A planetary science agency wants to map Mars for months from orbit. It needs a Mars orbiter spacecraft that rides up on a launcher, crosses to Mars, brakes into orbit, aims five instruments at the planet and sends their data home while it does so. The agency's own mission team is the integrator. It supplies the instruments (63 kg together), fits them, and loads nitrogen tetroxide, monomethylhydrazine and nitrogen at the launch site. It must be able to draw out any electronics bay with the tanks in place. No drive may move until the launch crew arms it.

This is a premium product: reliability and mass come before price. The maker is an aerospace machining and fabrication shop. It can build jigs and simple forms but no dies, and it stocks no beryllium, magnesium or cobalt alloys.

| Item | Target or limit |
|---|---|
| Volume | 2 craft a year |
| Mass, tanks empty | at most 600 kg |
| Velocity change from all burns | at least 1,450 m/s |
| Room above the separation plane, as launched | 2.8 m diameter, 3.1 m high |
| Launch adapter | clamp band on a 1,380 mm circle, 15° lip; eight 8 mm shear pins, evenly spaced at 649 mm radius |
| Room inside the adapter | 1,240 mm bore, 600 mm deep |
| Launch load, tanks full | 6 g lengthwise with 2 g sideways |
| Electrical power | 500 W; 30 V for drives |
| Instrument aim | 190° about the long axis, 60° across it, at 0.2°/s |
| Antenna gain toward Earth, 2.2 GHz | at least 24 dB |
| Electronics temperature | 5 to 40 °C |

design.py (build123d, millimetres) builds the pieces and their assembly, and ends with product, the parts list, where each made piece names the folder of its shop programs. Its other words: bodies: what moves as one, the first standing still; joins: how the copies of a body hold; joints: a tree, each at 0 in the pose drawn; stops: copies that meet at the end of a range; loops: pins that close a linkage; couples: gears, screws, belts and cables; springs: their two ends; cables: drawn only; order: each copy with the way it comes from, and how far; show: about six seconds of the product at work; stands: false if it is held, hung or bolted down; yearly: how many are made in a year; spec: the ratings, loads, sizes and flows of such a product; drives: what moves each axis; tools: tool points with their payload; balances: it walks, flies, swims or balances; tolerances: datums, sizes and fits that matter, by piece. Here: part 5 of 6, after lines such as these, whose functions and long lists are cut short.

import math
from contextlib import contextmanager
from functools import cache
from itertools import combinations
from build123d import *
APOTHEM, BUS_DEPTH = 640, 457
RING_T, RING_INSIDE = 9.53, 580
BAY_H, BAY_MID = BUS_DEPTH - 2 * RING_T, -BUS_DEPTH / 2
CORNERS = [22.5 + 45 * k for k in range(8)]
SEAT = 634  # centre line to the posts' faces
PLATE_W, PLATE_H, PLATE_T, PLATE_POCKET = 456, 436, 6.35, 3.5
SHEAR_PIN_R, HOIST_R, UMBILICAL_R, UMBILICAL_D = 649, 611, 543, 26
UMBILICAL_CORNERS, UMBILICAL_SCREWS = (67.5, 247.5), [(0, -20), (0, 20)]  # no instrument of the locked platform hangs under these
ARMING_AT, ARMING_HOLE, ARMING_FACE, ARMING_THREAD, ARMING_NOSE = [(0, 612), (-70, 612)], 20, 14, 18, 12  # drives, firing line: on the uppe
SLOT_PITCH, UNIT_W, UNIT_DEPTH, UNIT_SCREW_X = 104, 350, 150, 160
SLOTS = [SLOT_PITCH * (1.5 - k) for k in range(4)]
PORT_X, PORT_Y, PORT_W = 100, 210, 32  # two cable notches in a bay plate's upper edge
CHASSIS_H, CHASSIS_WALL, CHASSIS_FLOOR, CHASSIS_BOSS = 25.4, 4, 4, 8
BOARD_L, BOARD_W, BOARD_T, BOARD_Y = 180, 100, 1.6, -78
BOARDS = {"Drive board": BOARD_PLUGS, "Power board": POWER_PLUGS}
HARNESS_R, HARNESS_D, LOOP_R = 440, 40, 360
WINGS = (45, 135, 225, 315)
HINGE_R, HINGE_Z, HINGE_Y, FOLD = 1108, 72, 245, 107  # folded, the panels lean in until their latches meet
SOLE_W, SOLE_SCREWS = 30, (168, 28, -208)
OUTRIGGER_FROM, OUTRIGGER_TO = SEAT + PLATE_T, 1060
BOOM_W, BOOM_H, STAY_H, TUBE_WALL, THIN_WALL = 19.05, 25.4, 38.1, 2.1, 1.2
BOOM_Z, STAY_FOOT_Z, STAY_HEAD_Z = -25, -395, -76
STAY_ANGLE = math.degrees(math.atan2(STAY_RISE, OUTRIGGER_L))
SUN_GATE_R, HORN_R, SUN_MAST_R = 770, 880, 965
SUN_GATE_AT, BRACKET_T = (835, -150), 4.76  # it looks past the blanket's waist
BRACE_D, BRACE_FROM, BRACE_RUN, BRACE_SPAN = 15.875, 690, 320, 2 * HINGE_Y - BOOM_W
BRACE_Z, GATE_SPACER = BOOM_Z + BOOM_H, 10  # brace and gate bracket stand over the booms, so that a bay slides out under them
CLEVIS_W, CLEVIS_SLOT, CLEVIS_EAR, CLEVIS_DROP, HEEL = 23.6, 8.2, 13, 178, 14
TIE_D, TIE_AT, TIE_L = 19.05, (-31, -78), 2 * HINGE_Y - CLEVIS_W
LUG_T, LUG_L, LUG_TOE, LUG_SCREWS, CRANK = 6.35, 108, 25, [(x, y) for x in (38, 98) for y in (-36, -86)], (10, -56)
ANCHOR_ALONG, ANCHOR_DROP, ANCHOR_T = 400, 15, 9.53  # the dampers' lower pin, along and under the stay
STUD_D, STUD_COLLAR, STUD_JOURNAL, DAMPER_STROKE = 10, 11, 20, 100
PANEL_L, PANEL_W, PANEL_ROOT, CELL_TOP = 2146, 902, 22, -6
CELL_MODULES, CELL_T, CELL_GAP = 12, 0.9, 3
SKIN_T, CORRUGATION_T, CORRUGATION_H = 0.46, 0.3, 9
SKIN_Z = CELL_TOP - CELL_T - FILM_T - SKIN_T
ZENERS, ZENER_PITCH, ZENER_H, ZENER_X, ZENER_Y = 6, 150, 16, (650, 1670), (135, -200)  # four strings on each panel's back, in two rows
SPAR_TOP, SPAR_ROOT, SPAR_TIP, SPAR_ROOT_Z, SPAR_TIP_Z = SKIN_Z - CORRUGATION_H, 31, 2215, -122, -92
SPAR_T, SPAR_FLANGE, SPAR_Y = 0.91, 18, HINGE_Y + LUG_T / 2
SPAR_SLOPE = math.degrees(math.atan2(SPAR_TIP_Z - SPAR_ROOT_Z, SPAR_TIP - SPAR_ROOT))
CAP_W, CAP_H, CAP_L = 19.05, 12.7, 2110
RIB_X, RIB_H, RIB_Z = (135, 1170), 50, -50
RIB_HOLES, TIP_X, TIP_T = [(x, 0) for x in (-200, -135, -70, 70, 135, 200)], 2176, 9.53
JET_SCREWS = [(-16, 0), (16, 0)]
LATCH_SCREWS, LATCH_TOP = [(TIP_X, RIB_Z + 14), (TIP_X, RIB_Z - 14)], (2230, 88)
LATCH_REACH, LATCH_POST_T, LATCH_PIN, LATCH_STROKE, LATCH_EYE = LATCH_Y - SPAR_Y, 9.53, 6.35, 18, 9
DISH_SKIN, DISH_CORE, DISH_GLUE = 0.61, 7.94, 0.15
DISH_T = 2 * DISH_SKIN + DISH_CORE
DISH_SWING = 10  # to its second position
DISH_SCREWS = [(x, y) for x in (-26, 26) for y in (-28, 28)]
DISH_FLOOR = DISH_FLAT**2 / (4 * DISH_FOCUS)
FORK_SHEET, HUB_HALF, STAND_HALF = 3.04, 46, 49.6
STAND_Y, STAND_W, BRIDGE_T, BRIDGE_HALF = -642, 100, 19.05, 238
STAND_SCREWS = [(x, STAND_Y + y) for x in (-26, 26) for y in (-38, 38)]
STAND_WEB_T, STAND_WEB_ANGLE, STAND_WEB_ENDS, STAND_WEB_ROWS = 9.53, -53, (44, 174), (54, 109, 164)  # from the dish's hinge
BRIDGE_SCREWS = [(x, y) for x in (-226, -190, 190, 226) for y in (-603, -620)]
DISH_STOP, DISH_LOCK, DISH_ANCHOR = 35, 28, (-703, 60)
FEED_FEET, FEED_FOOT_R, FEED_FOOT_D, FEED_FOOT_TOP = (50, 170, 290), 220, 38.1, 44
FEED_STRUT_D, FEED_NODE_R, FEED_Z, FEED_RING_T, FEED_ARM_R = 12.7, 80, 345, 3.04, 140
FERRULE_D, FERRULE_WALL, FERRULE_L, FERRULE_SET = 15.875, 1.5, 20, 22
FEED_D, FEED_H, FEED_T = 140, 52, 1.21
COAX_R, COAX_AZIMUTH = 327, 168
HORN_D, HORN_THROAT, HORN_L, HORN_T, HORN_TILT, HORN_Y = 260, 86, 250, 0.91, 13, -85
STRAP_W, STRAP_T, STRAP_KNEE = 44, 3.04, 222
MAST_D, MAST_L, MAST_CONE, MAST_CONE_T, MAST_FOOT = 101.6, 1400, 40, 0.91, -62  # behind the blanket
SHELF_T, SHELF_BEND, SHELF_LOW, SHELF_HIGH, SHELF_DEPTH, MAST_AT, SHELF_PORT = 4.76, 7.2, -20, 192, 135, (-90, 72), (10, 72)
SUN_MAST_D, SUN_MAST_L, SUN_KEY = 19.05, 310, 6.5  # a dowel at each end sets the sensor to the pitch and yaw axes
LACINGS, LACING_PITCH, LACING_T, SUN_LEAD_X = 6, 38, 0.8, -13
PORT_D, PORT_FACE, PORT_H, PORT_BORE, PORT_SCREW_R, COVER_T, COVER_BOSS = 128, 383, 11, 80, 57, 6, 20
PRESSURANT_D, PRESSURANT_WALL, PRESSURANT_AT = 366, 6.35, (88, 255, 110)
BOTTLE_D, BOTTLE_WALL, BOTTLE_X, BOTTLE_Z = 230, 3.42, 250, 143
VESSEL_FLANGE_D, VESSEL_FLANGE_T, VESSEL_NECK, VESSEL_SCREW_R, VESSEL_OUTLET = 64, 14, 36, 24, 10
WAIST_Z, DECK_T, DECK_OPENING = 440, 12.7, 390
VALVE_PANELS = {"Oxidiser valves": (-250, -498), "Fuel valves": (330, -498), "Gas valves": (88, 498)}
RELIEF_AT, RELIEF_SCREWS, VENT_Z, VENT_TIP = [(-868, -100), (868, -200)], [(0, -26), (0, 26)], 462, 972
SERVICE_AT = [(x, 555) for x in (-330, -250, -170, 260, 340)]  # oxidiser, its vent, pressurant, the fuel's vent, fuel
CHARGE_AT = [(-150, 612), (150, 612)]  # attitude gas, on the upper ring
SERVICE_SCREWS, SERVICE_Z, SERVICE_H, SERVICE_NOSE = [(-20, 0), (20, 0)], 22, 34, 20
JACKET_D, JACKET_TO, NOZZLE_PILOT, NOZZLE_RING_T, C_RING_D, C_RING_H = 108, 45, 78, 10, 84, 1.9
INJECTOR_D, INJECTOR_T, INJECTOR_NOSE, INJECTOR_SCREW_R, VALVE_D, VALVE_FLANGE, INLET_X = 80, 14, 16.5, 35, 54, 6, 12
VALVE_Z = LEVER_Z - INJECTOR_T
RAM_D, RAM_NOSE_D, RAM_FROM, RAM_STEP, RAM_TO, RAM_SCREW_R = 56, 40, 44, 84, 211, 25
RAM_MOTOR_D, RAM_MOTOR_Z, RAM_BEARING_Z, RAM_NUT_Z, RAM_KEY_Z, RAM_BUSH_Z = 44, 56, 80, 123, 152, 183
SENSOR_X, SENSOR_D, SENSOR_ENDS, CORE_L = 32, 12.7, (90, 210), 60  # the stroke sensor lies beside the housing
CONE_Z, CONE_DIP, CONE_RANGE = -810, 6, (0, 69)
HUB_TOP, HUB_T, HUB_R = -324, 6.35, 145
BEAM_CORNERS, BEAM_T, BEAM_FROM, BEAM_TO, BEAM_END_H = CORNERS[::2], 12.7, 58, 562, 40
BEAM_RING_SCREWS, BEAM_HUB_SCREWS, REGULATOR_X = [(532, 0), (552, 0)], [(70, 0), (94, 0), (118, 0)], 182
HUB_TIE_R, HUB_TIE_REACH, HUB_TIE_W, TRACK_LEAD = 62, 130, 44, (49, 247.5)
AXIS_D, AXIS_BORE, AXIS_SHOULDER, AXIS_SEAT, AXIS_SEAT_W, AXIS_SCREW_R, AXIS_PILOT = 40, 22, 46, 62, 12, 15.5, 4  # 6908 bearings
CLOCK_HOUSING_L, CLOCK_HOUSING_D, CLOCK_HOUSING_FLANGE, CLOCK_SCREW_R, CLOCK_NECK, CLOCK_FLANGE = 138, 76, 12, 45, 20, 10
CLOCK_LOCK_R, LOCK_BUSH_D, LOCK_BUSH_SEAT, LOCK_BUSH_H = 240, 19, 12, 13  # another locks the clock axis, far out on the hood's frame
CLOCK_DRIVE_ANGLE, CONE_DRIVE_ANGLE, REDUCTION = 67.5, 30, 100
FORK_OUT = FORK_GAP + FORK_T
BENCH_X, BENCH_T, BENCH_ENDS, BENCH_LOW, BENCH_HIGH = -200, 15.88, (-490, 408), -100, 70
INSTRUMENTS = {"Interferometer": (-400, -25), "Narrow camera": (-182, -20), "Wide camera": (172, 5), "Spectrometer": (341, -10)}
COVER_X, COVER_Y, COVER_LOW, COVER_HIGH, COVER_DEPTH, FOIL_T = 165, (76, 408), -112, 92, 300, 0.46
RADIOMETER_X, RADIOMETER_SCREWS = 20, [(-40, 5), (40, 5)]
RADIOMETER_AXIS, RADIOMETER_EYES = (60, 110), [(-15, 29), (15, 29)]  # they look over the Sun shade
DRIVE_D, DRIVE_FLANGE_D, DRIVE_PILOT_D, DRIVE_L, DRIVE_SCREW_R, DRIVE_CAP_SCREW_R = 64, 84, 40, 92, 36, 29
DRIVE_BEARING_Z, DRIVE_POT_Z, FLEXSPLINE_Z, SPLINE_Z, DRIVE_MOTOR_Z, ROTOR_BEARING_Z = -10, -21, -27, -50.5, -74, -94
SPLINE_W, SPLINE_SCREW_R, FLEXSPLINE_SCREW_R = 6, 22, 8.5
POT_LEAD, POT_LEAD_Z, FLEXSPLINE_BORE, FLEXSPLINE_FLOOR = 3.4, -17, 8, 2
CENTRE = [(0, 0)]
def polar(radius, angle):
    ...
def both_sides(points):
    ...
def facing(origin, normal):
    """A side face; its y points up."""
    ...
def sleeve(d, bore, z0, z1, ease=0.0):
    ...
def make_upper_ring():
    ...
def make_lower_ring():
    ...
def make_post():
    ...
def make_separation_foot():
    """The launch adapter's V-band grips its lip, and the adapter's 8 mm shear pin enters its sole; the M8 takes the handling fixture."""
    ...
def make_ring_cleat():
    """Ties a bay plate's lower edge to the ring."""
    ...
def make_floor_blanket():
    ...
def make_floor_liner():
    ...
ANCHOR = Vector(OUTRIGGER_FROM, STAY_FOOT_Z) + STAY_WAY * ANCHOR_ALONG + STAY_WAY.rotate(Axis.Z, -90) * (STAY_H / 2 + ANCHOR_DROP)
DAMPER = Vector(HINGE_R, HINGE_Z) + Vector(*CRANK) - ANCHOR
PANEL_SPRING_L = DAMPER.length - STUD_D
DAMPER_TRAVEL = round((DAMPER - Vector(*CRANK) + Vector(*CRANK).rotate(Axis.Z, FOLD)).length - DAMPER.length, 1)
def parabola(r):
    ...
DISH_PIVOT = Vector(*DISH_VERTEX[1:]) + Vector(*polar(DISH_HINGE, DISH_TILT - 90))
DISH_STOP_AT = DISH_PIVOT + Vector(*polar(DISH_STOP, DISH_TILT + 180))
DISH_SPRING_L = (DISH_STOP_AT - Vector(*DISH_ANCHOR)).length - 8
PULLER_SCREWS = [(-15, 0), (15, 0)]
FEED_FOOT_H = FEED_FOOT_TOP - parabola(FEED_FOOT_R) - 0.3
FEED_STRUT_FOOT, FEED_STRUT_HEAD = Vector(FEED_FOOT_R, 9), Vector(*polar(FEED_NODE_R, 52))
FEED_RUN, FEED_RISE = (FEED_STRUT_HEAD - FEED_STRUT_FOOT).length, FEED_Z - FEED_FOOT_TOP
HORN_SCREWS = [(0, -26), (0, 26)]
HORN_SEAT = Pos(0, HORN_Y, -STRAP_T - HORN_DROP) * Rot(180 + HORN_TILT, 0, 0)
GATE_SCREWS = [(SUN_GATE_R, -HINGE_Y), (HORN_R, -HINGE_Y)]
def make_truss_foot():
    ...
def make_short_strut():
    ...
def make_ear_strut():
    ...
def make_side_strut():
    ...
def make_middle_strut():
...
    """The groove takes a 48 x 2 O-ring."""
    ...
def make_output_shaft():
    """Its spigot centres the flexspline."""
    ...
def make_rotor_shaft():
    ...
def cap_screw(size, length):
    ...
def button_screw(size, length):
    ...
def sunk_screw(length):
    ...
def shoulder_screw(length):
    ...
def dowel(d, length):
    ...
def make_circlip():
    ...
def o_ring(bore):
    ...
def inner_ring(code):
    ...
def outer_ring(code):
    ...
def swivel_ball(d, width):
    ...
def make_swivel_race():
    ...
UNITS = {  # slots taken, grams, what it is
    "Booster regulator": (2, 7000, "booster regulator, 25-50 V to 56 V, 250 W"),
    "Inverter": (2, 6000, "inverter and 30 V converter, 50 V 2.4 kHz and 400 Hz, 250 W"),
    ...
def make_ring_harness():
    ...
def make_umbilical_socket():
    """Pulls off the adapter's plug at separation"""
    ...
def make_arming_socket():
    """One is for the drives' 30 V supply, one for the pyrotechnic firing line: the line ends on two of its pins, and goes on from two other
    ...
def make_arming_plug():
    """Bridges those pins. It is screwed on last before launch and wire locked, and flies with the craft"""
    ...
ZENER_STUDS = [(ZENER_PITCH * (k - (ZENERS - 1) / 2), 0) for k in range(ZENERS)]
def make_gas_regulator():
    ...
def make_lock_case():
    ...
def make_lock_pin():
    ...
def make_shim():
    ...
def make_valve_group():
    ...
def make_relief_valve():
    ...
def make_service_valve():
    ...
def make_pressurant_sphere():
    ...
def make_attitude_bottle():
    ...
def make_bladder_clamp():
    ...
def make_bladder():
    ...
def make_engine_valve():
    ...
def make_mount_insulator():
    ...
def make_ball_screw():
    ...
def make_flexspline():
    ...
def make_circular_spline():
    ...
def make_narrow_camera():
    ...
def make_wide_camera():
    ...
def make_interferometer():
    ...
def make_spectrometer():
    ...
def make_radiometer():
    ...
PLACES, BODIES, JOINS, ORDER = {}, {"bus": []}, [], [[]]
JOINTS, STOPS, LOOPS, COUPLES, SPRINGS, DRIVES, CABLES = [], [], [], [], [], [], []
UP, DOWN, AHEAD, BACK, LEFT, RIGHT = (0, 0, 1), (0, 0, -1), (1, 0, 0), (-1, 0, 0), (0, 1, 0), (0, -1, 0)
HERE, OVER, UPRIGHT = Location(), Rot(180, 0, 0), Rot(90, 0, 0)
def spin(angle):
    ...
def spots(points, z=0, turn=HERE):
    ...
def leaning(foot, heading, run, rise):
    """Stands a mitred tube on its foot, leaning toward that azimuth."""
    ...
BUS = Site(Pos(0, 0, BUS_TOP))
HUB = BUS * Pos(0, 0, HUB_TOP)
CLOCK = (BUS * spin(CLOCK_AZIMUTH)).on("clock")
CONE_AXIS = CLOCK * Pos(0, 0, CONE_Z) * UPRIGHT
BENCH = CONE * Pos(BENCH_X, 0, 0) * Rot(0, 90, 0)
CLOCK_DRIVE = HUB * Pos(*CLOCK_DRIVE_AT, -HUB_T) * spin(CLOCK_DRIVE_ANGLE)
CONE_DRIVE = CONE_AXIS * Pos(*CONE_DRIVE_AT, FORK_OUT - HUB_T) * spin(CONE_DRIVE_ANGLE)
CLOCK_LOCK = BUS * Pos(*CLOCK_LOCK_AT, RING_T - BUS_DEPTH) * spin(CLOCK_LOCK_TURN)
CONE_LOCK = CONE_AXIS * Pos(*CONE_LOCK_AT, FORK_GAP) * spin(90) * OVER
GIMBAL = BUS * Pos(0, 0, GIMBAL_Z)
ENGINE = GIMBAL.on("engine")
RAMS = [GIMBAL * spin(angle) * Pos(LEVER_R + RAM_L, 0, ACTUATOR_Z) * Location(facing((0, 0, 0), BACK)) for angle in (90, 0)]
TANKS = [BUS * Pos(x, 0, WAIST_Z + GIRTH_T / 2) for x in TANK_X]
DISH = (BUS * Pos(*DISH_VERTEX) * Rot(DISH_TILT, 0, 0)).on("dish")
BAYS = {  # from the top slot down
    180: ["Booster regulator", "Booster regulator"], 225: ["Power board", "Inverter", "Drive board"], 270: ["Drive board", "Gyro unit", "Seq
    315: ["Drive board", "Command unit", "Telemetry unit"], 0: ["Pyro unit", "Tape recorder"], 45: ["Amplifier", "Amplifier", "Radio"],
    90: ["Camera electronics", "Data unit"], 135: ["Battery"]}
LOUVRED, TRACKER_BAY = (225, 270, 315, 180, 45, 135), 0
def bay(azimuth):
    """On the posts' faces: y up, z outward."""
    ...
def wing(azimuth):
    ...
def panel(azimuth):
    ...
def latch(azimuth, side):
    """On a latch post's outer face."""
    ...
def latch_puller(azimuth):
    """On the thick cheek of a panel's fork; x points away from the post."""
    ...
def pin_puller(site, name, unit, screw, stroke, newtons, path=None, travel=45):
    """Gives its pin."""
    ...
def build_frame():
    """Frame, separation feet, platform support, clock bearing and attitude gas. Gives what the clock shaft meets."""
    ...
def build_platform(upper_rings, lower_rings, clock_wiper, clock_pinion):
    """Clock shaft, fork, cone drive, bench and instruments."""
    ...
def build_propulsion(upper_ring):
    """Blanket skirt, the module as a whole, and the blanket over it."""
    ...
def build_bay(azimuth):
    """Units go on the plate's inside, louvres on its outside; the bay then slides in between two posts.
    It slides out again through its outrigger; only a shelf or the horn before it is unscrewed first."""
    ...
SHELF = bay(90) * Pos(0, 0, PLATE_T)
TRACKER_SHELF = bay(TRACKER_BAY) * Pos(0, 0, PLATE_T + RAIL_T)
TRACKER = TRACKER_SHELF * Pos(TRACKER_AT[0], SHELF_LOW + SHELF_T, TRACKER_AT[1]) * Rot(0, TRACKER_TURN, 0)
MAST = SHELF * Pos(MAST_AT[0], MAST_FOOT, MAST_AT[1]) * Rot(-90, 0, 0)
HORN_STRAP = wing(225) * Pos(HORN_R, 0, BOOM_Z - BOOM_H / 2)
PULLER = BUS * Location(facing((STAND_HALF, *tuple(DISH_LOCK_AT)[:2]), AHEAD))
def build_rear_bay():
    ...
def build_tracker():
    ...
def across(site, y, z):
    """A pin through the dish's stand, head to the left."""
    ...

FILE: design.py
def build_dish():
    BUS.put("Stand beam", way=RIGHT, travel=100)
    BUS.screws("Screw M6x30", BRIDGE_SCREWS, BRIDGE_T)
    BUS.put("Dish stand", Pos(0, STAND_Y, BRIDGE_T), RIGHT, 100)
    BUS.put("Stand clamp", Pos(0, STAND_Y, BRIDGE_T + FORK_SHEET))
    BUS.screws("Screw M5x20", STAND_SCREWS, BRIDGE_T + FORK_SHEET + PLATE_T)
    web = BUS * Pos(0, DISH_PIVOT.X, DISH_PIVOT.Y) * Rot(STAND_WEB_ANGLE, 0, 0)
    web.put("Stand web", way=RIGHT, travel=200)
    for side in (-1, 1):
        (web * Location(facing((side * STAND_HALF, 0, 0), (side, 0, 0)))).screws("Button M4x12", [(side * row, 0) for row in STAND_WEB_ROWS], 0)
    with DISH.group("dish", travel=200):
        with DISH.group("feed", travel=20):
            ring = DISH.put("Feed ring", Pos(0, 0, FEED_Z) * spin(FEED_FEET[0]))
            DISH.put("Feed grommet", Pos(*polar(FEED_ARM_R, FEED_FEET[1]), FEED_Z + FEED_RING_T), travel=20, join=("press", ring))
            feet = []
            for azimuth in FEED_FEET:
                way, legs = FEED_STRUT_HEAD - FEED_STRUT_FOOT, []
                for side in (-1, 1):
                    leg = DISH * spin(azimuth) * leaning((FEED_STRUT_FOOT.X, side * FEED_STRUT_FOOT.Y, FEED_FOOT_TOP), side * math.degrees(math.atan2(way.Y, way.X)), FEED_RUN, FEED_RISE)
                    legs.append(leg.put("Feed strut", way=DOWN, travel=20, join=("weld", ring)))
                    for z in (math.hypot(FEED_RUN, FEED_RISE) - FERRULE_SET - FERRULE_L, FERRULE_SET):
                        leg.put("Strut ferrule", Pos(0, 0, z), DOWN, z + 40, ("glue", legs[-1]))
                feet.append(DISH.put("Feed foot", spin(azimuth) * Pos(FEED_FOOT_R, 0, FEED_FOOT_TOP - FEED_FOOT_H), DOWN, 20, ("weld", *legs)))
            crown = DISH * Pos(0, 0, FEED_Z + FEED_RING_T + FEED_H) * OVER
            cup = crown.put("Feed cup", way=DOWN, join=("glue", ring))
            crown.put("Dish probe", Pos(0, 0, FEED_T), travel=80, join=("glue", cup))
        face = DISH.put("Dish", way=DOWN, join=("glue", *feet))
        fill = [DISH.put("Dish insert", Pos(0, 0, DISH_FLOOR - DISH_SKIN - DISH_CORE), DOWN, join=("glue", face)), DISH.put("Dish core", way=DOWN, join=("glue", face))]
        DISH.put("Dish back", way=DOWN, join=("glue", *fill))
        DISH.put("Dish grommet", Pos(*polar(COAX_R, COAX_AZIMUTH), parabola(COAX_R) + 3.5), travel=30, join=("press", fill[1]))
        hub = DISH.put("Dish hub", Pos(0, 0, DISH_FLOOR - DISH_T - FORK_SHEET), DOWN)
        DISH.screws("Button M4x20", DISH_SCREWS, DISH_FLOOR)
        DISH.screws("Nut M4", DISH_SCREWS, DISH_FLOOR - DISH_T - FORK_SHEET, down=True)
    pins = []
    for at, body in ((DISH_PIVOT, "bus"), (DISH_STOP_AT, "dish"), (Vector(*DISH_ANCHOR), "bus")):
        site = across(BUS.on(body), at.X, at.Y)
        pins.append(site.put("Dish pin", way=DOWN, travel=120))
        site.put("E clip 6", Pos(0, 0, 2 * STAND_HALF + 0.25) * spin(90), RIGHT, 20)
    pull = (Vector(*DISH_ANCHOR) - DISH_STOP_AT).normalized()
    spring = BUS * Location(Plane((0, *tuple(DISH_STOP_AT + pull * 4)[:2]), x_dir=AHEAD, z_dir=(0, pull.X, pull.Y)))
    SPRINGS.append({"copy": spring.put("Dish spring", way=RIGHT, travel=40), "from": ["dish", spring.point()], "to": ["bus", spring.point(z=DISH_SPRING_L)]})
    pin = pin_puller(PULLER, "dish release", "Puller", "Screw M3x8", 6, 400)
    across(BUS, DISH_PIVOT.X, DISH_PIVOT.Y).joint("dish", "hinge", "dish", range=[0, DISH_SWING], after={"dish release": 6}, holds_by=[pin, hub])
    STOPS.extend({"joint": "dish", "at": end, "between": [pins[1], "Dish stand-1"]} for end in (0, DISH_SWING))


BOOMS = {}


def build_outrigger(azimuth):
    """A TIG welded frame. Gives its two clevises and the sites of its two lower studs."""
    site, clevises, studs = wing(azimuth), [], []
    with site.group(f"outrigger {azimuth}", AHEAD, 100):
        for side in (-1, 1):
            plane = site * Pos(0, side * HINGE_Y, 0) * UPRIGHT
            sole = bay(azimuth).put("Outrigger sole", Pos(side * HINGE_Y, 0, 0))
            boom = BOOMS[azimuth, side * HINGE_Y] = plane.put("Outrigger boom", Pos(OUTRIGGER_FROM, BOOM_Z) * Rot(0, 90, 0) * spin(90), AHEAD, 20, ("weld", sole))
            stay = plane.put("Outrigger stay", Pos(OUTRIGGER_FROM, STAY_FOOT_Z) * spin(STAY_ANGLE) * Rot(0, 90, 0) * spin(90), AHEAD, 20, ("weld", sole))
            clevises.append(plane.put("Hinge clevis", Pos(HINGE_R, HINGE_Z), AHEAD, 20, ("weld", boom, stay)))
            studs.append(plane * Pos(ANCHOR))
            studs[-1].put("Anchor lug", Pos(0, 0, side * (ANCHOR_T - LUG_T) / 2) * spin(STAY_ANGLE), RIGHT, 20, ("weld", stay))
        crossing = site * Rot(-90, 0, 0)
        crossing.put("Outrigger tie", Pos(HINGE_R + TIE_AT[0], -HINGE_Z - TIE_AT[1], -TIE_L / 2), AHEAD, 60, ("weld", *clevises))
        hand = 1 if azimuth in WINGS[::2] else -1  # each brace starts on the side away from the blanket's bulge
        risers = [site.put("Brace riser", Pos(r, y, BOOM_Z + BOOM_H / 2), travel=20, join=("weld", BOOMS[azimuth, y]))
                  for r, y in ((BRACE_FROM, hand * HINGE_Y), (BRACE_FROM + BRACE_RUN, -hand * HINGE_Y))]
        site.put("Outrigger brace", Pos(0, 0, BRACE_Z) * Rot(90 * hand, 0, 0) * leaning((BRACE_FROM, 0, -BRACE_SPAN / 2), 0, BRACE_RUN, BRACE_SPAN), join=("weld", *risers))
    bay(azimuth).screws("Screw M5x12", [(side * HINGE_Y, y) for side in (-1, 1) for y in SOLE_SCREWS], PLATE_T, travel=20)
    return clevises, studs


def stud_on(site, side, thick, screw):
    """Screws a stud to a lug, pointing away from the wing's middle. Gives the site of its clip."""
    face = site * (HERE if side < 0 else OVER) * Pos(0, 0, LUG_T / 2)
    face.put("Damper stud")
    face.screws(screw, CENTRE, -thick, down=True)
    return face * Pos(0, 0, STUD_COLLAR + STUD_JOURNAL + 0.05)


def build_wing(azimuth):
    """Outrigger, panel, hinge pins, spring and damper."""
    clevises, anchors = build_outrigger(azimuth)
    site, k = panel(azimuth), WINGS.index(azimuth) + 1
    lugs, clips = [], []
    with site.group(site.body, AHEAD, 100):
        skin = site.put("Panel skin", Pos(PANEL_ROOT + PANEL_L / 2, 0, SKIN_Z))
        core = site.put("Panel corrugation", Pos(PANEL_ROOT + 2, 0, SPAR_TOP), DOWN, 20, ("glue", skin))
        webs = [site * Pos(0, side * (SPAR_Y + SPAR_T), 0) * UPRIGHT for side in (-1, 1)]
        left = webs[1].put("Left spar", way=RIGHT, travel=20, join=("glue", core))
        ribs = site.put("Panel rib", [Location(facing((x, 0, RIB_Z), BACK)) for x in RIB_X], RIGHT, 40, ("glue", left))
        right = webs[0].put("Right spar", travel=40, join=("glue", core, *ribs))
        tip = site * Location(facing((TIP_X, 0, RIB_Z), AHEAD))
        tip.put("Tip beam")
        for side, web, spar in zip((-1, 1), webs, (right, left)):
            edge = Pos(SPAR_ROOT, SPAR_ROOT_Z, side * SPAR_T) * spin(SPAR_SLOPE) * Pos(CAP_L * (side > 0), 0, 0) * Rot(0, -90 * side, 0)
            web.put("Spar cap", edge, RIGHT, 20, ("glue", spar))
            middle, out = site * Pos(0, side * HINGE_Y, 0) * UPRIGHT, side > 0
            lugs.append(middle.put("Hinge lug", way=BACK, travel=90))
            web.screws("Button M4x6", LUG_SCREWS, 0, down=out)
            web.put("Latch post", Pos(*LATCH_SCREWS[1], SPAR_T if out else -SPAR_T - LATCH_POST_T), AHEAD, 60)
            web.screws("Screw M4x20", LATCH_SCREWS, 0, down=out)
            middle.pair("Swivel race", "Swivel ball", "bus", join=("press", lugs[-1]))
            clips.append(stud_on(middle * Pos(*CRANK), side, LUG_T, "Screw M6x16"))
        for side, piece, turn in ((-1, "Latch fork", UPRIGHT), (1, "Boost damper", HERE)):
            latch(azimuth, side).put(piece, turn)
            latch(azimuth, side).screws("Screw M4x16", PULLER_SCREWS, -LATCH_POST_T, down=True)
        pin_puller(latch_puller(azimuth), f"latch {k}", "Latch", "Screw M4x12", -LATCH_STROKE, 1000)
        tip.put("Roll jets" if k % 2 == 0 else "Pitch jets", Pos(0, 0, TIP_T / 2))
        tip.screws("Screw M4x16", JET_SCREWS, -TIP_T / 2, down=True)
        site.put("Zener string", [Pos(x, y, SPAR_TOP) for y in ZENER_Y for x in ZENER_X], DOWN, 120, ("glue", core))
        film = site.put("Panel film", Pos(PANEL_ROOT + PANEL_L / 2, 0, SKIN_Z + SKIN_T), travel=20, join=("glue", skin))
        site.put("Cell module", [Pos(PANEL_ROOT + PANEL_L / CELL_MODULES * (n + 0.5), 0, CELL_TOP - CELL_T) for n in range(CELL_MODULES)], travel=20, join=("glue", film))
    for side, anchor in zip((-1, 1), anchors):
        (site.on("bus") * Pos(0, side * HINGE_Y, 0) * UPRIGHT).screws("Shoulder screw 8x16", CENTRE, CLEVIS_W / 2 + 0.1)
        clips.append(stud_on(anchor, side, ANCHOR_T, "Screw M6x20"))
    offset_y, slope = LUG_T / 2 + STUD_COLLAR + STUD_JOURNAL / 2, math.degrees(math.atan2(DAMPER.Y, DAMPER.X))
    damper, spring = (wing(azimuth) * Pos(0, side * (HINGE_Y + offset_y), 0) * UPRIGHT * Pos(ANCHOR) * spin(slope) for side in (-1, 1))
    case, rod = f"damper {k} case", f"damper {k} rod"
    latch_pair = damper.on(case).pair("Damper case", "Damper rod", rod)
    coils = spring * Pos(STUD_D / 2, 0, 0) * Rot(0, 90, 0)
    SPRINGS.append({"copy": coils.put("Panel spring", way=AHEAD, travel=40), "from": ["bus", coils.point()], "to": [site.body, coils.point(z=PANEL_SPRING_L)]})
    for clip in clips:
        clip.put("E clip 8", spin(slope + 90 if clip.way()[:2] == damper.way()[:2] else 90 - slope), BACK, 15)
    site.on("bus").joint(site.body, "hinge", site.body, RIGHT, range=[0, FOLD], holds_by=latch_pair)  # latched open: a burn would fold it with 42 N m
    STOPS.extend({"joint": site.body, "at": end, "between": [lugs[0], clevises[0]]} for end in (0, FOLD))
    damper.joint(f"damper {k} swing", "hinge", case)
    damper.on(case).joint(f"damper {k}", "slide", rod, AHEAD, range=[0, DAMPER_TRAVEL])
    LOOPS.append({"between": [rod, site.body], "at": damper.point(DAMPER.length), "axis": damper.way()})


def build_boom_fittings():
    boom_top, boom_bottom = BOOM_Z + BOOM_H / 2, BOOM_Z - BOOM_H / 2
    hangers = both_sides([(HORN_R, HINGE_Y)])
    for azimuth, (r, y) in zip((225, 225, 225, 315), [*hangers, (SUN_GATE_R, -HINGE_Y), (SUN_MAST_R, HINGE_Y)]):
        wing(azimuth).put("Crush sleeve", Pos(r, y, boom_bottom), join=("glue", BOOMS[azimuth, y]), path=[(0, 0, -30), (0, -y / 2, 0), (0, 0, -600)])
    HORN_STRAP.put("Horn strap", path=[(0, 0, -10), (0, -600, 0)])
    wing(225).put("Gate spacer", spots(GATE_SCREWS, boom_top), travel=20)
    bracket = wing(225) * Pos(0, 0, boom_top + GATE_SPACER)
    with bracket.group("Sun gate", path=[(0, 0, 120), (500, 0, 0), (0, 0, 600)]):
        bracket.put("Gate bracket")
        bracket.put("Sun gate", Pos(*SUN_GATE_AT, BRACKET_T))
        bracket.screws("Screw M5x12", [SUN_GATE_AT], 0, down=True)
    bracket.screws("Screw M5x55", GATE_SCREWS, BRACKET_T, travel=60)
    wing(225).screws("Screw M5x40", hangers[:1], boom_top, travel=50)
    wing(225).screws("Nut M5", hangers, boom_bottom - STRAP_T, down=True, travel=15)
    wing(225).screws("Nut M5", GATE_SCREWS[:1], boom_bottom, down=True, travel=15)
    throat = HORN_STRAP * HORN_SEAT
    horn = throat.put("Horn", path=[(0, 0, 20), (0, 60, 400)])
    throat.screws("Button M4x10", HORN_SCREWS, HORN_T, travel=300)
    throat.screws("Nut M4", HORN_SCREWS, -STRAP_T, down=True, travel=15)
    throat.put("Antenna probe", Pos(0, 0, HORN_T), travel=300, join=("glue", horn))
    foot = wing(315) * Pos(SUN_MAST_R, HINGE_Y, boom_top)
    with foot.group("Sun sensor"):
        mast = foot.put("Sensor mast")
        for z, way in ((-4, DOWN), (SUN_MAST_L - 6, UP)):
            foot.put("Dowel 3x10", Pos(SUN_KEY, 0, z), way, 20, ("press", mast))
        foot.put("Sun sensor", Pos(0, 0, SUN_MAST_L))
        foot.screws("Screw M5x35", CENTRE, SUN_MAST_L + 26)
    foot.screws("Screw M5x35", CENTRE, -BOOM_H, down=True)
    lacings = [foot.copy("Lacing", Pos(0, 0, LACING_PITCH * k)) for k in range(1, LACINGS + 1)]
    ORDER[-1].append({"put": lacings, "in_place": "tied"})
    JOINS.extend([lacing, mast, "tie"] for lacing in lacings)
    wing(315).put("Hinge guard", Pos(0, -HINGE_Y, boom_top), join=("glue", BOOMS[315, -HINGE_Y]))


def build_arming():
    sites = [BUS * Pos(*at) for at in ARMING_AT]
    for site in sites:
        site.put("Arming socket")
        site.screws("Screw M5x12", SERVICE_SCREWS, 6)
    for site in sites:  # the firing line's plug comes last
        site.put("Arming plug", Pos(0, ARMING_FACE, SERVICE_Z) * Rot(-90, 0, 0), LEFT, 30)


upper_ring, *clock_parts = build_frame()
build_platform(*clock_parts)
for bay_azimuth in BAYS:  # while the top is open, so that a hand reaches every plug
    build_bay(bay_azimuth)
build_propulsion(upper_ring)
build_rear_bay()
build_tracker()
build_dish()
for wing_azimuth in WINGS:
    build_wing(wing_azimuth)
build_boom_fittings()
build_arming()


LOOM, COAX, LINE, AMBER = "#d8d2c0 plastic", "white plastic", "stainless steel", "#c8862a plastic"
UPPER_HARNESS_Z, LOWER_HARNESS_Z = -RING_T - HARNESS_D / 2, -BUS_DEPTH + RING_T + BEAM_END_H + HARNESS_D / 2
PORT_Z = BAY_MID + PORT_Y


def via(site, *points):
    return [(site.body, Vector(*site.point(*p))) for p in points]


def cable(d, finish, corners):
    """Runs through the corners, rounding each with a radius of four diameters, or what its legs leave room for."""
    legs = [b - a for (_, a), (_, b) in zip(corners, corners[1:])]
    ways = [leg.normalized() for leg in legs]
    cuts = [0, *[4 * d * math.tan(math.radians(a.get_angle(b) / 2)) for a, b in zip(ways, ways[1:])], 0]
    room = [min(1, 0.95 * leg.length / (cuts[k] + cuts[k + 1] + 1e-9)) for k, leg in enumerate(legs)]
    through = [(*corners[0], ways[0])]
    for k, (body, point) in enumerate(corners[1:-1], 1):
        cut = max(1, cuts[k] * min(room[k - 1], room[k]))
        through += [(body, point - ways[k - 1] * cut, ways[k - 1]), (body, point + ways[k] * cut, ways[k])]
    through.append((*corners[-1], ways[-1]))
    CABLES.append({"d": d, "finish": finish, "through": [[body, [round(v, 2) for v in p], [round(v, 4) for v in way]] for body, p, way in through]})


def on_harness(lateral, radius=HARNESS_R):
    return math.sqrt(radius**2 - lateral**2)


def out_of_bay(azimuth, lateral, reach):
    """From the upper harness, over the bay's units and through a notch."""
    return via(wing(azimuth), (on_harness(lateral, HARNESS_R + HARNESS_D / 2), lateral, PORT_Z - 3), (reach, lateral, PORT_Z))


def up_from_harness(azimuth, level, z):
    return via(wing(azimuth), (HARNESS_R, 0, level + HARNESS_D / 2), (HARNESS_R, 0, z))


def service_loop(site, lateral, z):
    """From the height z to the farther harness, with slack enough to draw the bay out and reach its plugs."""
    knee, far = (LOWER_HARNESS_Z, LOWER_HARNESS_Z) if z > BAY_MID else (UPPER_HARNESS_Z - 70, UPPER_HARNESS_Z)
    return via(site, (on_harness(lateral, LOOP_R), lateral, z), (on_harness(lateral, LOOP_R), lateral, knee), (on_harness(lateral, HARNESS_R - HARNESS_D / 2), lateral, far))

def wire_bays():
    rear = SEAT - UNIT_DEPTH
    for azimuth, names in BAYS.items():
        site, slot = wing(azimuth), 0
        for name in names:
            z = BAY_MID + SLOTS[slot]
            if name in UNITS:
                lateral, level = 84 + 11 * slot, z + (23 if slot == 1 else -23)
                cable(10, LOOM, via(site, (rear, lateral, level)) + service_loop(site, lateral, level))
            for x, y in BOARDS.get(name, ()):
                plug, board = SEAT + BOARD_Y + y, z - CHASSIS_H / 2 + CHASSIS_BOSS + BOARD_T
                over = [(plug, -x, z + 42), (rear - 10, -x, z + 42), (rear - 10, -x, z - 20)] if slot == 0 else [(plug, -x, z + 52)]
                cable(6, LOOM, via(site, (plug, -x, board), *over) + service_loop(site, -x, over[-1][2]))
            slot += UNITS[name][0] if name in UNITS else 1
    for corner in CORNERS[1::2]:
        cable(16, LOOM, up_from_harness(corner, LOWER_HARNESS_Z, UPPER_HARNESS_Z - HARNESS_D / 2))
    for x, y in ARMING_AT:
        cable(6, LOOM, via(BUS, (x, y + 3, 2), (x, y + 3, PORT_Z), (x, on_harness(x, HARNESS_R + HARNESS_D / 2), PORT_Z - 3)))


def over_hinge(azimuth, lateral):
    """Straight on from its notch, under the brace, to the hinge line, where folding doesn't stretch it, and where the gas line is a hose."""
    return via(wing(azimuth), (980, lateral, PORT_Z), (1045, lateral, HINGE_Z), (HINGE_R, lateral, HINGE_Z))


def wire_wings():
    for azimuth in WINGS:
        site, to_jets = panel(azimuth), lambda side: [(80, side * 70, RIB_Z), (TIP_X + 28, side * 70, RIB_Z), (TIP_X + 28, side * 8, RIB_Z)]
        power, valves, firing = PORT_X + 3, PORT_X - 8, -PORT_X - 5
        cable(7, LOOM, out_of_bay(azimuth, power, SEAT) + over_hinge(azimuth, power) + via(site, (PANEL_ROOT + CELL_GAP / 2, power, CELL_TOP + 3)))
        for n in range(1, CELL_MODULES):  # an insulated plus and minus link over each gap put the modules in parallel
            gap, level = PANEL_ROOT + PANEL_L / CELL_MODULES * n, CELL_TOP - CELL_T / 2
            for lateral in (power - 4, power + 4):
                cable(0.8, AMBER, via(site, (gap - CELL_GAP / 2, lateral, level), (gap + CELL_GAP / 2, lateral, level)))
        near, far = ([[(x + ZENER_STUDS[end][0], y, z) for z in (RIB_Z, SPAR_TOP - ZENER_H)] for x in ZENER_X for end in (0, -1)] for y in ZENER_Y)
        cable(4, LOOM, via(site, (PANEL_ROOT + CELL_GAP / 2, power + 7, CELL_TOP + 2), (6, power + 7, CELL_TOP + 2), (6, power + 7, RIB_Z), (80, ZENER_Y[0], RIB_Z), *near[0]))
        for studs in (near, far):
            cable(4, LOOM, via(site, *studs[1][::-1], *studs[2]))
        cable(4, LOOM, via(site, near[3][1], *[(near[3][1][0], y, RIB_Z - 8) for y in ZENER_Y], far[3][1]))  # from row to row, under the lines to the jets
        x, squib = LATCH_TOP[0], -SPAR_Y - 50
        cable(3, LOOM, out_of_bay(azimuth, firing, SEAT) + over_hinge(azimuth, firing)
              + via(site, (4, firing, RIB_Z), (80, -135, RIB_Z), (x + 20, -135, RIB_Z), (x + 20, squib, RIB_Z)) + via(latch_puller(azimuth), (-60, 0, 32), (-10, 0, 32)))
        cable(4, LOOM, out_of_bay(azimuth, valves, SEAT) + over_hinge(azimuth, valves) + via(site, (4, valves, RIB_Z), *to_jets(1)))
        half, side = HUB * spin(0 if azimuth in (45, 315) else 180), 1 if azimuth in (45, 225) else -1
        cable(4.8, LINE, via(half, (REGULATOR_X, side * 17, -45), (REGULATOR_X, side * 46, -45), (330, side * 46, -26))
              + via(wing(azimuth), (472, -PORT_X, HUB_TOP - 26), (472, -PORT_X, PORT_Z)) + over_hinge(azimuth, -PORT_X) + via(site, (4, -PORT_X, RIB_Z), *to_jets(-1)))
    for half in (HUB, HUB * spin(180)):
        cable(4.8, LINE, via(half, (BOTTLE_X, 0, -HUB_T - VESSEL_OUTLET), (BOTTLE_X, 0, -60), (REGULATOR_X + 17, 0, -60)))


def wire_antennas_and_sensors():
    hole, arm, crown = polar(COAX_R, COAX_AZIMUTH), polar(FEED_ARM_R, FEED_FEET[1]), FEED_Z + FEED_RING_T + FEED_H
    cable(8, COAX, out_of_bay(270, -PORT_X, 730) + via(BUS, (-230, -730, 40))
          + via(DISH, (*hole, -40), (*hole, parabola(COAX_R) + 18), (*arm, FEED_Z - 16), (*arm, crown + 50), (0, 0, crown + 50), (0, 0, crown + 13)))
    cable(6, COAX, out_of_bay(225, 10 - PORT_X, 705) + via(wing(225), (745, 10 - PORT_X, -50)) + via(HORN_STRAP * HORN_SEAT, (0, 0, -62), (0, 0, -13)))
    cable(6, COAX, out_of_bay(90, PORT_X - 8, SEAT + PLATE_T + SHELF_PORT[1]) + via(SHELF, (SHELF_PORT[0], 170, SHELF_PORT[1]), (SHELF_PORT[0], MAST_FOOT - 60, SHELF_PORT[1]))
          + via(MAST, (0, 0, -60), (0, 0, -22)))
    cable(6, LOOM, out_of_bay(TRACKER_BAY, PORT_X, SEAT + 76) + via(TRACKER, (0, 160, 60), (0, 120, 60)))
    cable(4, LOOM, out_of_bay(270, PORT_X, 700) + via(PULLER, (0, 0, 80), (0, 0, 48)))
    r, lateral = SUN_GATE_AT
    cable(4, LOOM, out_of_bay(225, -PORT_X - 10, 670) + via(wing(225), (700, -PORT_X - 10, 0), (r - 70, lateral, 35), (r - 26, lateral, 35)))
    head = BOOM_Z + BOOM_H / 2 + SUN_MAST_L
    cable(4, LOOM, out_of_bay(315, PORT_X + 12, 670) + via(wing(315), (715, PORT_X + 12, -6), (790, HINGE_Y, -8), (SUN_MAST_R + SUN_LEAD_X, HINGE_Y, -8), (SUN_MAST_R + SUN_LEAD_X, HINGE_Y, head - 60),
                                                           (SUN_MAST_R - 44, HINGE_Y, head - 20), (SUN_MAST_R - 44, HINGE_Y, head + 13), (SUN_MAST_R - 18, HINGE_Y, head + 13)))


def down_clock_shaft(azimuth, z, radius=7.2):
    """From the lower harness through the shaft's bore, in which the wires twist, to the height z in the fork."""
    high = HUB_TOP + (60 if radius else 85)
    return up_from_harness(azimuth, LOWER_HARNESS_Z, high) + via(wing(azimuth), (radius, 0, high)) + via(wing(azimuth).on("clock"), (radius, 0, z))


def wire_platform():
    inner, lead, behind, pot = HARNESS_R - HARNESS_D / 2, (-19, 0, -DRIVE_L - 6), -BENCH_T, (19, 0, POT_LEAD_Z)
    to_harness = lambda lateral: via(wing(CLOCK_DRIVE_ANGLE), (330, lateral, LOWER_HARNESS_Z), (inner, lateral, LOWER_HARNESS_Z))
    cable(5, LOOM, via(CLOCK_DRIVE, lead, (-19, 0, -DRIVE_L - 26), (150, 0, -DRIVE_L - 26)) + to_harness(0))
    cable(3, LOOM, via(CLOCK_DRIVE, pot, (80, 0, POT_LEAD_Z)) + to_harness(6))
    track, (radius, azimuth) = HUB_TOP - CLOCK_HOUSING_L - 4, TRACK_LEAD
    cable(3, LOOM, via(wing(azimuth), (36.5, 0, track), (radius, 0, track), (radius, 0, LOWER_HARNESS_Z), (inner, 0, LOWER_HARNESS_Z)))
    cable(3, LOOM, via(CLOCK_LOCK, (0, 0, 42)) + via(wing(CLOCK_LOCK_TURN), (CLOCK_LOCK_R, 0, LOWER_HARNESS_Z), (inner, 0, LOWER_HARNESS_Z)))
    for corner in UMBILICAL_CORNERS:
        cable(10, LOOM, via(wing(corner), (UMBILICAL_R, 0, RING_T - BUS_DEPTH + 30), (UMBILICAL_R, 0, LOWER_HARNESS_Z + 5), (HARNESS_R + HARNESS_D / 2, 0, LOWER_HARNESS_Z + 5)))
    cable(3, LOOM, down_clock_shaft(296, CONE_Z + 125) + via(CONE_LOCK, (40, 0, 32), (10, 0, 32)))
    cable(5, LOOM, down_clock_shaft(330, CONE_Z + 190) + via(CONE_AXIS, (0, 190, -86), (-20, 70, -86)) + via(CONE_DRIVE, (-19, 0, -DRIVE_L - 27), lead))
    cable(3, LOOM, down_clock_shaft(58, CONE_Z + 135) + via(CONE_AXIS, (70, 135, 0)) + via(CONE_DRIVE, (56, 40, POT_LEAD_Z), (56, 0, POT_LEAD_Z), pot))
    cable(3, LOOM, down_clock_shaft(270, CONE_Z + 210) + via(CONE_AXIS, (8, 210, -FORK_OUT - 14), (0, 60, -FORK_OUT - 4), (0, 36.5, -FORK_OUT - 4)))
    for k, (name, azimuth) in enumerate(zip(INSTRUMENTS, (150, 90, 30, 210))):
        (x, y), lateral, z = INSTRUMENTS[name], 9 * k - 13, CONE_Z + 150 + 25 * (1, 0, 2, 3)[k]
        cable(6, LOOM, down_clock_shaft(azimuth, z) + via(CLOCK, (-300, lateral, z)) + via(BENCH, (lateral, 30, behind - 100 - 9 * k), (x, y, behind - 50), (x, y, 0)))
    edge, high = COVER_Y[1] + RADIOMETER_AXIS[0], RADIOMETER_AXIS[1]
    cable(4, LOOM, down_clock_shaft(110, CONE_Z + 255, 0) + via(CLOCK, (-300, 22, CONE_Z + 255)) + via(BENCH, (22, 50, behind - 70), (edge, high, behind - 30), (edge, high, RADIOMETER_X - BENCH_X - 75)))


def wire_propulsion():
    (oxidiser_x, front), (fuel_x, _), (gas_x, rear) = VALVE_PANELS.values()
    port, boss_top, (sphere_x, sphere_y, _) = WAIST_Z + 26, WAIST_Z + 84, PRESSURANT_AT
    rise = lambda azimuth: up_from_harness(azimuth, UPPER_HARNESS_Z, 25)
    cable(6, LOOM, rise(260) + via(BUS, (-85, front, 300), (-85, front, port), (oxidiser_x + 68, front, port)))
    cable(6, LOOM, rise(300) + via(BUS, (330, -540, 150), (490, front - 14, 380), (490, front - 14, port), (fuel_x + 68, front - 14, port)))
    cable(6, LOOM, rise(100) + via(BUS, (-85, rear + 12, 300), (-85, rear + 12, port), (gas_x - 68, rear + 12, port)))
    trunk = lambda azimuth, x: rise(azimuth) + via(BUS, (x, 520, 90), (x, 510, 220), (x, 350, 380), (x, 350, 480), (x, 190, 680))
    for k, (site, x) in enumerate(zip(RAMS, (sphere_x - 14, sphere_x + 14)), 1):
        cable(4, LOOM, trunk(88 - 6 * k, x) + via(site, (70, -90, 14), (70, 0, 14)) + via(site.on(f"actuator {k} case"), (14, 0, 14), (14, 0, RAM_FROM - 6)))
        cable(3, LOOM, trunk(88 - 6 * k, x - 5) + via(site, (62, -90, 14), (62, 0, 26)) + via(site.on(f"actuator {k} case"), (SENSOR_X, 0, 26), (SENSOR_X, 0, SENSOR_ENDS[0])))
    cable(4, LOOM, trunk(79, sphere_x) + via(BUS, (0, 110, 900)) + via(ENGINE, (0, 70, VALVE_Z - 55), (0, VALVE_D / 2, VALVE_Z - 55)))
    for side in (-1, 1):
        cable(6.35, LINE, via(BUS, (sphere_x, side * sphere_y, WAIST_Z + VESSEL_OUTLET), (sphere_x, side * sphere_y, 555 - side * 8), (gas_x + side * 17, rear, 555 - side * 8), (gas_x + side * 17, rear, boss_top)))
    (left_x, left_y), (right_x, right_y) = RELIEF_AT
    cable(6.35, LINE, via(BUS, (gas_x - 68, rear - 12, port), (-520, rear - 12, port), (left_x, 90, port), (left_x, left_y + 17, port)))
    cable(6.35, LINE, via(BUS, (gas_x + 68, rear, port), (590, rear, port), (right_x + 12, 200, port), (right_x + 12, right_y + 17, port)))
    cover = PORT_FACE + COVER_T + COVER_BOSS - 10
    cable(9.5, LINE, via(BUS, (left_x + 22, left_y, port), (-770, left_y, port), (-680, 0, 700)) + via(TANKS[0], (-145, 80, cover), (0, 80, cover), (0, 18, cover)))
    cable(9.5, LINE, via(BUS, (right_x - 8, right_y - 17, port), (right_x - 8, -262, port), (765, -260, 600), (640, -150, 820)) + via(TANKS[1], (80, 80, cover), (0, 80, cover), (0, 18, cover)))
    cable(9.5, LINE, via(TANKS[0], (0, -18, -cover), (0, -250, -cover)) + via(BUS, (-410, -380, 120), (-470, -520, 240), (-425, front, 380), (-425, front, port), (oxidiser_x - 68, front, port)))
    cable(9.5, LINE, via(TANKS[1], (0, -18, -cover), (0, -330, -cover)) + via(BUS, (540, -530, 200), (500, front + 8, 380), (500, front + 8, port), (fuel_x + 68, front + 8, port)))
    for side, x in ((-1, oxidiser_x + 51), (1, fuel_x - 51)):  # the last stretch is a braided hose
        cable(9.5, LINE, via(BUS, (x, front, boss_top), (x, front, boss_top + 40), (side * 165, -330, 680), (side * 40, -150, 860))
              + via(ENGINE, (side * INLET_X, 0, VALVE_Z - 170), (side * INLET_X, 0, VALVE_Z - 84)))
    oxidiser, oxidiser_vent, pressurant, fuel_vent, fuel = ([(x, y - 22, WAIST_Z + 100), (x, y - 4, WAIST_Z + 64), (x, y - 4, WAIST_Z + SERVICE_H)] for x, y in SERVICE_AT)
    cable(6.35, LINE, via(TANKS[0], (-18, 0, -cover), (-70, 0, -cover), (-30, 250, -cover)) + via(BUS, (-410, 380, 120), (-470, 520, 240), (-420, 515, 380), (-420, 515, WAIST_Z + 110), *oxidiser))
    cable(6.35, LINE, via(TANKS[1], (-18, 0, -cover), (-70, 0, -cover), (0, 330, -cover)) + via(BUS, (540, 530, 200), (500, 520, 380), (500, 520, WAIST_Z + 110), *fuel))
    for tank, x, valve in zip(TANKS, (-390, 400), (oxidiser_vent, fuel_vent)):
        cable(6.35, LINE, via(tank, (-18, 0, cover), (-70, 0, cover), (-70, 250, cover - 30)) + via(BUS, (x, 460, 640), *valve))
    cable(6.35, LINE, via(BUS, (gas_x - 51, rear, boss_top), (gas_x - 51, rear, boss_top + 50), *pressurant))
    for x, y in CHARGE_AT:
        side, low, high = math.copysign(1, x), HUB_TOP - 16, -RING_T - 10
        cable(4.8, LINE, via(HUB, (side * (REGULATOR_X + 17), 0, -45), (side * 315, 0, -45))
              + via(BUS, (side * 300, 130, low), (x, 290, low), (x, 470, low), (x, 470, high), (x, y, high), (x, y, 0)))


wire_bays()
wire_wings()
wire_antennas_and_sensors()
wire_platform()
wire_propulsion()


def copies(name, piece):
    return [place * piece for place in PLACES[name]]


if __name__ == "__main__":
    assembly = Compound(children=[
        *copies("Lower ring", make_lower_ring()),  # Lower ring
        *copies("Post", make_post()),  # Post
        *copies("Sunk screw", sunk_screw(25)),  # Sunk screw
        *copies("Separation foot", make_separation_foot()),  # Separation foot
        *copies("Foot screw", sunk_screw(40)),  # Foot screw
        *copies("Ring cleat", make_ring_cleat()),  # Ring cleat
        *copies("Button M5x20", button_screw(5, 20)),  # Button M5x20
        *copies("Umbilical socket", make_umbilical_socket()),  # Umbilical socket
        *copies("Arming socket", make_arming_socket()),  # Arming socket
        *copies("Arming plug", make_arming_plug()),  # Arming plug
        *copies("Screw M5x20", cap_screw(5, 20)),  # Screw M5x20
        *copies("Hub tie", make_hub_tie()),  # Hub tie
        *copies("Dowel 6x24", dowel(6, 24)),  # Dowel 6x24
        *copies("Platform beam", make_platform_beam()),  # Platform beam
        *copies("Screw M5x16", cap_screw(5, 16)),  # Screw M5x16
        *copies("Platform hub", make_platform_hub()),  # Platform hub
        *copies("Clock housing", make_clock_housing()),  # Clock housing
        *copies("Screw M4x12", cap_screw(4, 12)),  # Screw M4x12
        *copies("Bearing 6908 outer", outer_ring("6908")),  # Bearing 6908 outer
        *copies("Bearing 6908 inner", inner_ring("6908")),  # Bearing 6908 inner
        *copies("Coarse track", sleeve(73, 57.4, 0, 8)),  # Coarse track
        *copies("Coarse wiper", sleeve(57, AXIS_SHOULDER + 0.05, 1, 8)),  # Coarse wiper
        *copies("Drive housing", make_drive_housing()),  # Drive housing
        *copies("Bearing 6001 outer", outer_ring("6001")),  # Bearing 6001 outer
        *copies("Bearing 6001 inner", inner_ring("6001")),  # Bearing 6001 inner
        *copies("Fine track", sleeve(37.94, 30.4, DRIVE_POT_Z, DRIVE_BEARING_Z - 3)),  # Fine track
        *copies("Fine wiper", sleeve(30, 24, DRIVE_POT_Z, DRIVE_BEARING_Z - 4)),  # Fine wiper
        *copies("Output shaft", make_output_shaft()),  # Output shaft
        *copies("Flexspline", make_flexspline()),  # Flexspline
        *copies("Screw M3x8", cap_screw(3, 8)),  # Screw M3x8
        *copies("Circular spline", make_circular_spline()),  # Circular spline
        *copies("Screw M3x12", cap_screw(3, 12)),  # Screw M3x12
        *copies("Step stator", sleeve(51.94, 36, DRIVE_MOTOR_Z, DRIVE_MOTOR_Z + 16)),  # Step stator
        *copies("Drive cap", make_drive_cap()),  # Drive cap
        *copies("O ring 48", o_ring(48)),  # O ring 48
        *copies("Bearing 688 outer", outer_ring("688")),  # Bearing 688 outer
        *copies("Bearing 688 inner", inner_ring("688")),  # Bearing 688 inner
        *copies("Rotor shaft", make_rotor_shaft()),  # Rotor shaft
        *copies("Step rotor", sleeve(35.4, 8.01, DRIVE_MOTOR_Z, DRIVE_MOTOR_Z + 16)),  # Step rotor
        *copies("Wave generator", sleeve(34.8, 8.01, SPLINE_Z, SPLINE_Z + SPLINE_W)),  # Wave generator
        *copies("Scan pinion", make_scan_pinion()),  # Scan pinion
        *copies("Dowel 3x20", dowel(3, 20)),  # Dowel 3x20
        *copies("Lock case", make_lock_case()),  # Lock case
        *copies("Lock pin", make_lock_pin()),  # Lock pin
        *copies("Gas regulator", make_gas_regulator()),  # Gas regulator
        *copies("Attitude bottle", make_attitude_bottle()),  # Attitude bottle
        *copies("Screw M6x16", cap_screw(6, 16)),  # Screw M6x16
        *copies("Ring harness", make_ring_harness()),  # Ring harness
        *copies("Upper ring", make_upper_ring()),  # Upper ring
        *copies("Floor liner", make_floor_liner()),  # Floor liner
        *copies("Floor blanket", make_floor_blanket()),  # Floor blanket
        *copies("Drive arm", make_drive_arm()),  # Drive arm
        *copies("Clock shaft", make_clock_shaft()),  # Clock shaft
        *copies("Idle arm", make_idle_arm()),  # Idle arm
        *copies("Dowel 10x35", dowel(10, 35)),  # Dowel 10x35
        *copies("Platform hood", make_platform_hood()),  # Platform hood
        *copies("Hood frame", make_hood_frame()),  # Hood frame
        *copies("Dowel 6x18", dowel(6, 18)),  # Dowel 6x18
        *copies("Lock bush", make_lock_bush()),  # Lock bush
        *copies("Wheel bush", make_wheel_bush()),  # Wheel bush
        *copies("Dowel 5x25", dowel(5, 25)),  # Dowel 5x25
        *copies("Button M6x35", button_screw(6, 35)),  # Button M6x35
        *copies("Fork web", make_fork_web()),  # Fork web
        *copies("Cone shaft", make_cone_shaft()),  # Cone shaft
        *copies("Dowel 5x35", dowel(5, 35)),  # Dowel 5x35
        *copies("Dowel 5x20", dowel(5, 20)),  # Dowel 5x20
        *copies("Shim", make_shim()),  # Shim
        *copies("Scan wheel", make_scan_wheel()),  # Scan wheel
        *copies("Platform cheek", make_platform_cheek()),  # Platform cheek
        *copies("Screw M4x35", cap_screw(4, 35)),  # Screw M4x35
        *copies("Screw M4x20", cap_screw(4, 20)),  # Screw M4x20
        *copies("Screw M4x25", cap_screw(4, 25)),  # Screw M4x25
        *copies("Platform bench", make_platform_bench()),  # Platform bench
        *copies("Screw M5x25", cap_screw(5, 25)),  # Screw M5x25
        *copies("Interferometer", make_interferometer()),  # Interferometer
        *copies("Narrow camera", make_narrow_camera()),  # Narrow camera
        *copies("Wide camera", make_wide_camera()),  # Wide camera
        *copies("Spectrometer", make_spectrometer()),  # Spectrometer
        *copies("Camera barrel", make_camera_barrel()),  # Camera barrel
        *copies("Camera rim", make_camera_rim()),  # Camera rim
        *copies("Instrument cover", make_instrument_cover()),  # Instrument cover
        *copies("Sun shade", make_sun_shade()),  # Sun shade
        *copies("Radiometer", make_radiometer()),  # Radiometer
        *copies("Screw M4x16", cap_screw(4, 16)),  # Screw M4x16
        *copies("Blanket guard", make_blanket_guard()),  # Blanket guard
        *copies("Blanket skirt", make_blanket_skirt()),  # Blanket skirt
        *copies("Skirt liner", make_skirt_liner()),  # Skirt liner
        *copies("Tank deck", make_tank_deck()),  # Tank deck
        *copies("Middle strut", make_middle_strut()),  # Middle strut
        *copies("Long strut", make_long_strut()),  # Long strut
        *copies("Short strut", make_short_strut()),  # Short strut
        *copies("Ear strut", make_ear_strut()),  # Ear strut
        *copies("Side strut", make_side_strut()),  # Side strut
        *copies("Truss foot", make_truss_foot()),  # Truss foot
        *copies("Pressurant sphere", make_pressurant_sphere()),  # Pressurant sphere
        *copies("Screw M6x25", cap_screw(6, 25)),  # Screw M6x25
        *copies("Girth ring", make_girth_ring()),  # Girth ring
        *copies("Tank half", make_tank_half()),  # Tank half
        *copies("Tank port", make_tank_port()),  # Tank port
        *copies("Bladder", make_bladder()),  # Bladder
        *copies("Bladder clamp", make_bladder_clamp()),  # Bladder clamp
        *copies("Tank cover", make_tank_cover()),  # Tank cover
        *copies("Propellant seal 76", o_ring(76)),  # Propellant seal 76
        *copies("Standpipe", make_standpipe()),  # Standpipe
        *copies("Standpipe cap", make_standpipe_cap()),  # Standpipe cap
        *copies("Oxidiser valves", make_valve_group()),  # Oxidiser valves
        *copies("Screw M5x12", cap_screw(5, 12)),  # Screw M5x12
        *copies("Fuel valves", make_valve_group()),  # Fuel valves
        *copies("Gas valves", make_valve_group()),  # Gas valves
        *copies("Relief valve", make_relief_valve()),  # Relief valve
        *copies("Service valve", make_service_valve()),  # Service valve
        *copies("Thrust plate", make_thrust_plate()),  # Thrust plate
        *copies("Outer strut", make_outer_strut()),  # Outer strut
        *copies("Inner strut", make_inner_strut()),  # Inner strut
        *copies("Truss sill", make_truss_sill()),  # Truss sill
        *copies("Blanket bow", make_blanket_bow()),  # Blanket bow
        *copies("Pillow block", make_pillow_block()),  # Pillow block
        *copies("Swivel race", make_swivel_race()),  # Swivel race
        *copies("Swivel ball", swivel_ball(13, 8)),  # Swivel ball
        *copies("Chamber", make_chamber()),  # Chamber
        *copies("Chamber neck", make_chamber_neck()),  # Chamber neck
        *copies("Nozzle seal", sleeve(C_RING_D - 0.2, C_RING_D - 4.2, 0, C_RING_H)),  # Nozzle seal
        *copies("Nozzle ring", make_nozzle_ring()),  # Nozzle ring
        *copies("Nozzle", make_nozzle()),  # Nozzle
        *copies("Engine collar", make_engine_collar()),  # Engine collar
        *copies("Engine mount", make_engine_mount()),  # Engine mount
        *copies("Mount insulator", make_mount_insulator()),  # Mount insulator
        *copies("Screw M5x75", cap_screw(5, 75)),  # Screw M5x75
        *copies("Screw M5x30", cap_screw(5, 30)),  # Screw M5x30
        *copies("Gimbal ring", make_gimbal_ring()),  # Gimbal ring
        *copies("Shoulder screw 8x8", shoulder_screw(8)),  # Shoulder screw 8x8
        *copies("Injector", make_injector()),  # Injector
        *copies("Propellant seal 52", o_ring(52)),  # Propellant seal 52
        *copies("Propellant seal 20", o_ring(20)),  # Propellant seal 20
        *copies("Propellant seal 6", o_ring(6)),  # Propellant seal 6
        *copies("Engine valve", make_engine_valve()),  # Engine valve
        *copies("Engine lever", make_engine_lever()),  # Engine lever
        *copies("Actuator post", make_actuator_post()),  # Actuator post
        *copies("Screw M6x20", cap_screw(6, 20)),  # Screw M6x20
        *copies("Actuator housing", make_actuator_housing()),  # Actuator housing
        *copies("Bearing 608 outer", outer_ring("608")),  # Bearing 608 outer
        *copies("Bearing 608 inner", inner_ring("608")),  # Bearing 608 inner
        *copies("Circlip", make_circlip()),  # Circlip
        *copies("Ball nut", sleeve(14.95, 8.1, RAM_NUT_Z, RAM_NUT_Z + 20)),  # Ball nut
        *copies("Ball screw", make_ball_screw()),  # Ball screw
        *copies("Torque stator", sleeve(RAM_MOTOR_D - 0.06, 30, RAM_MOTOR_Z, RAM_MOTOR_Z + 20)),  # Torque stator
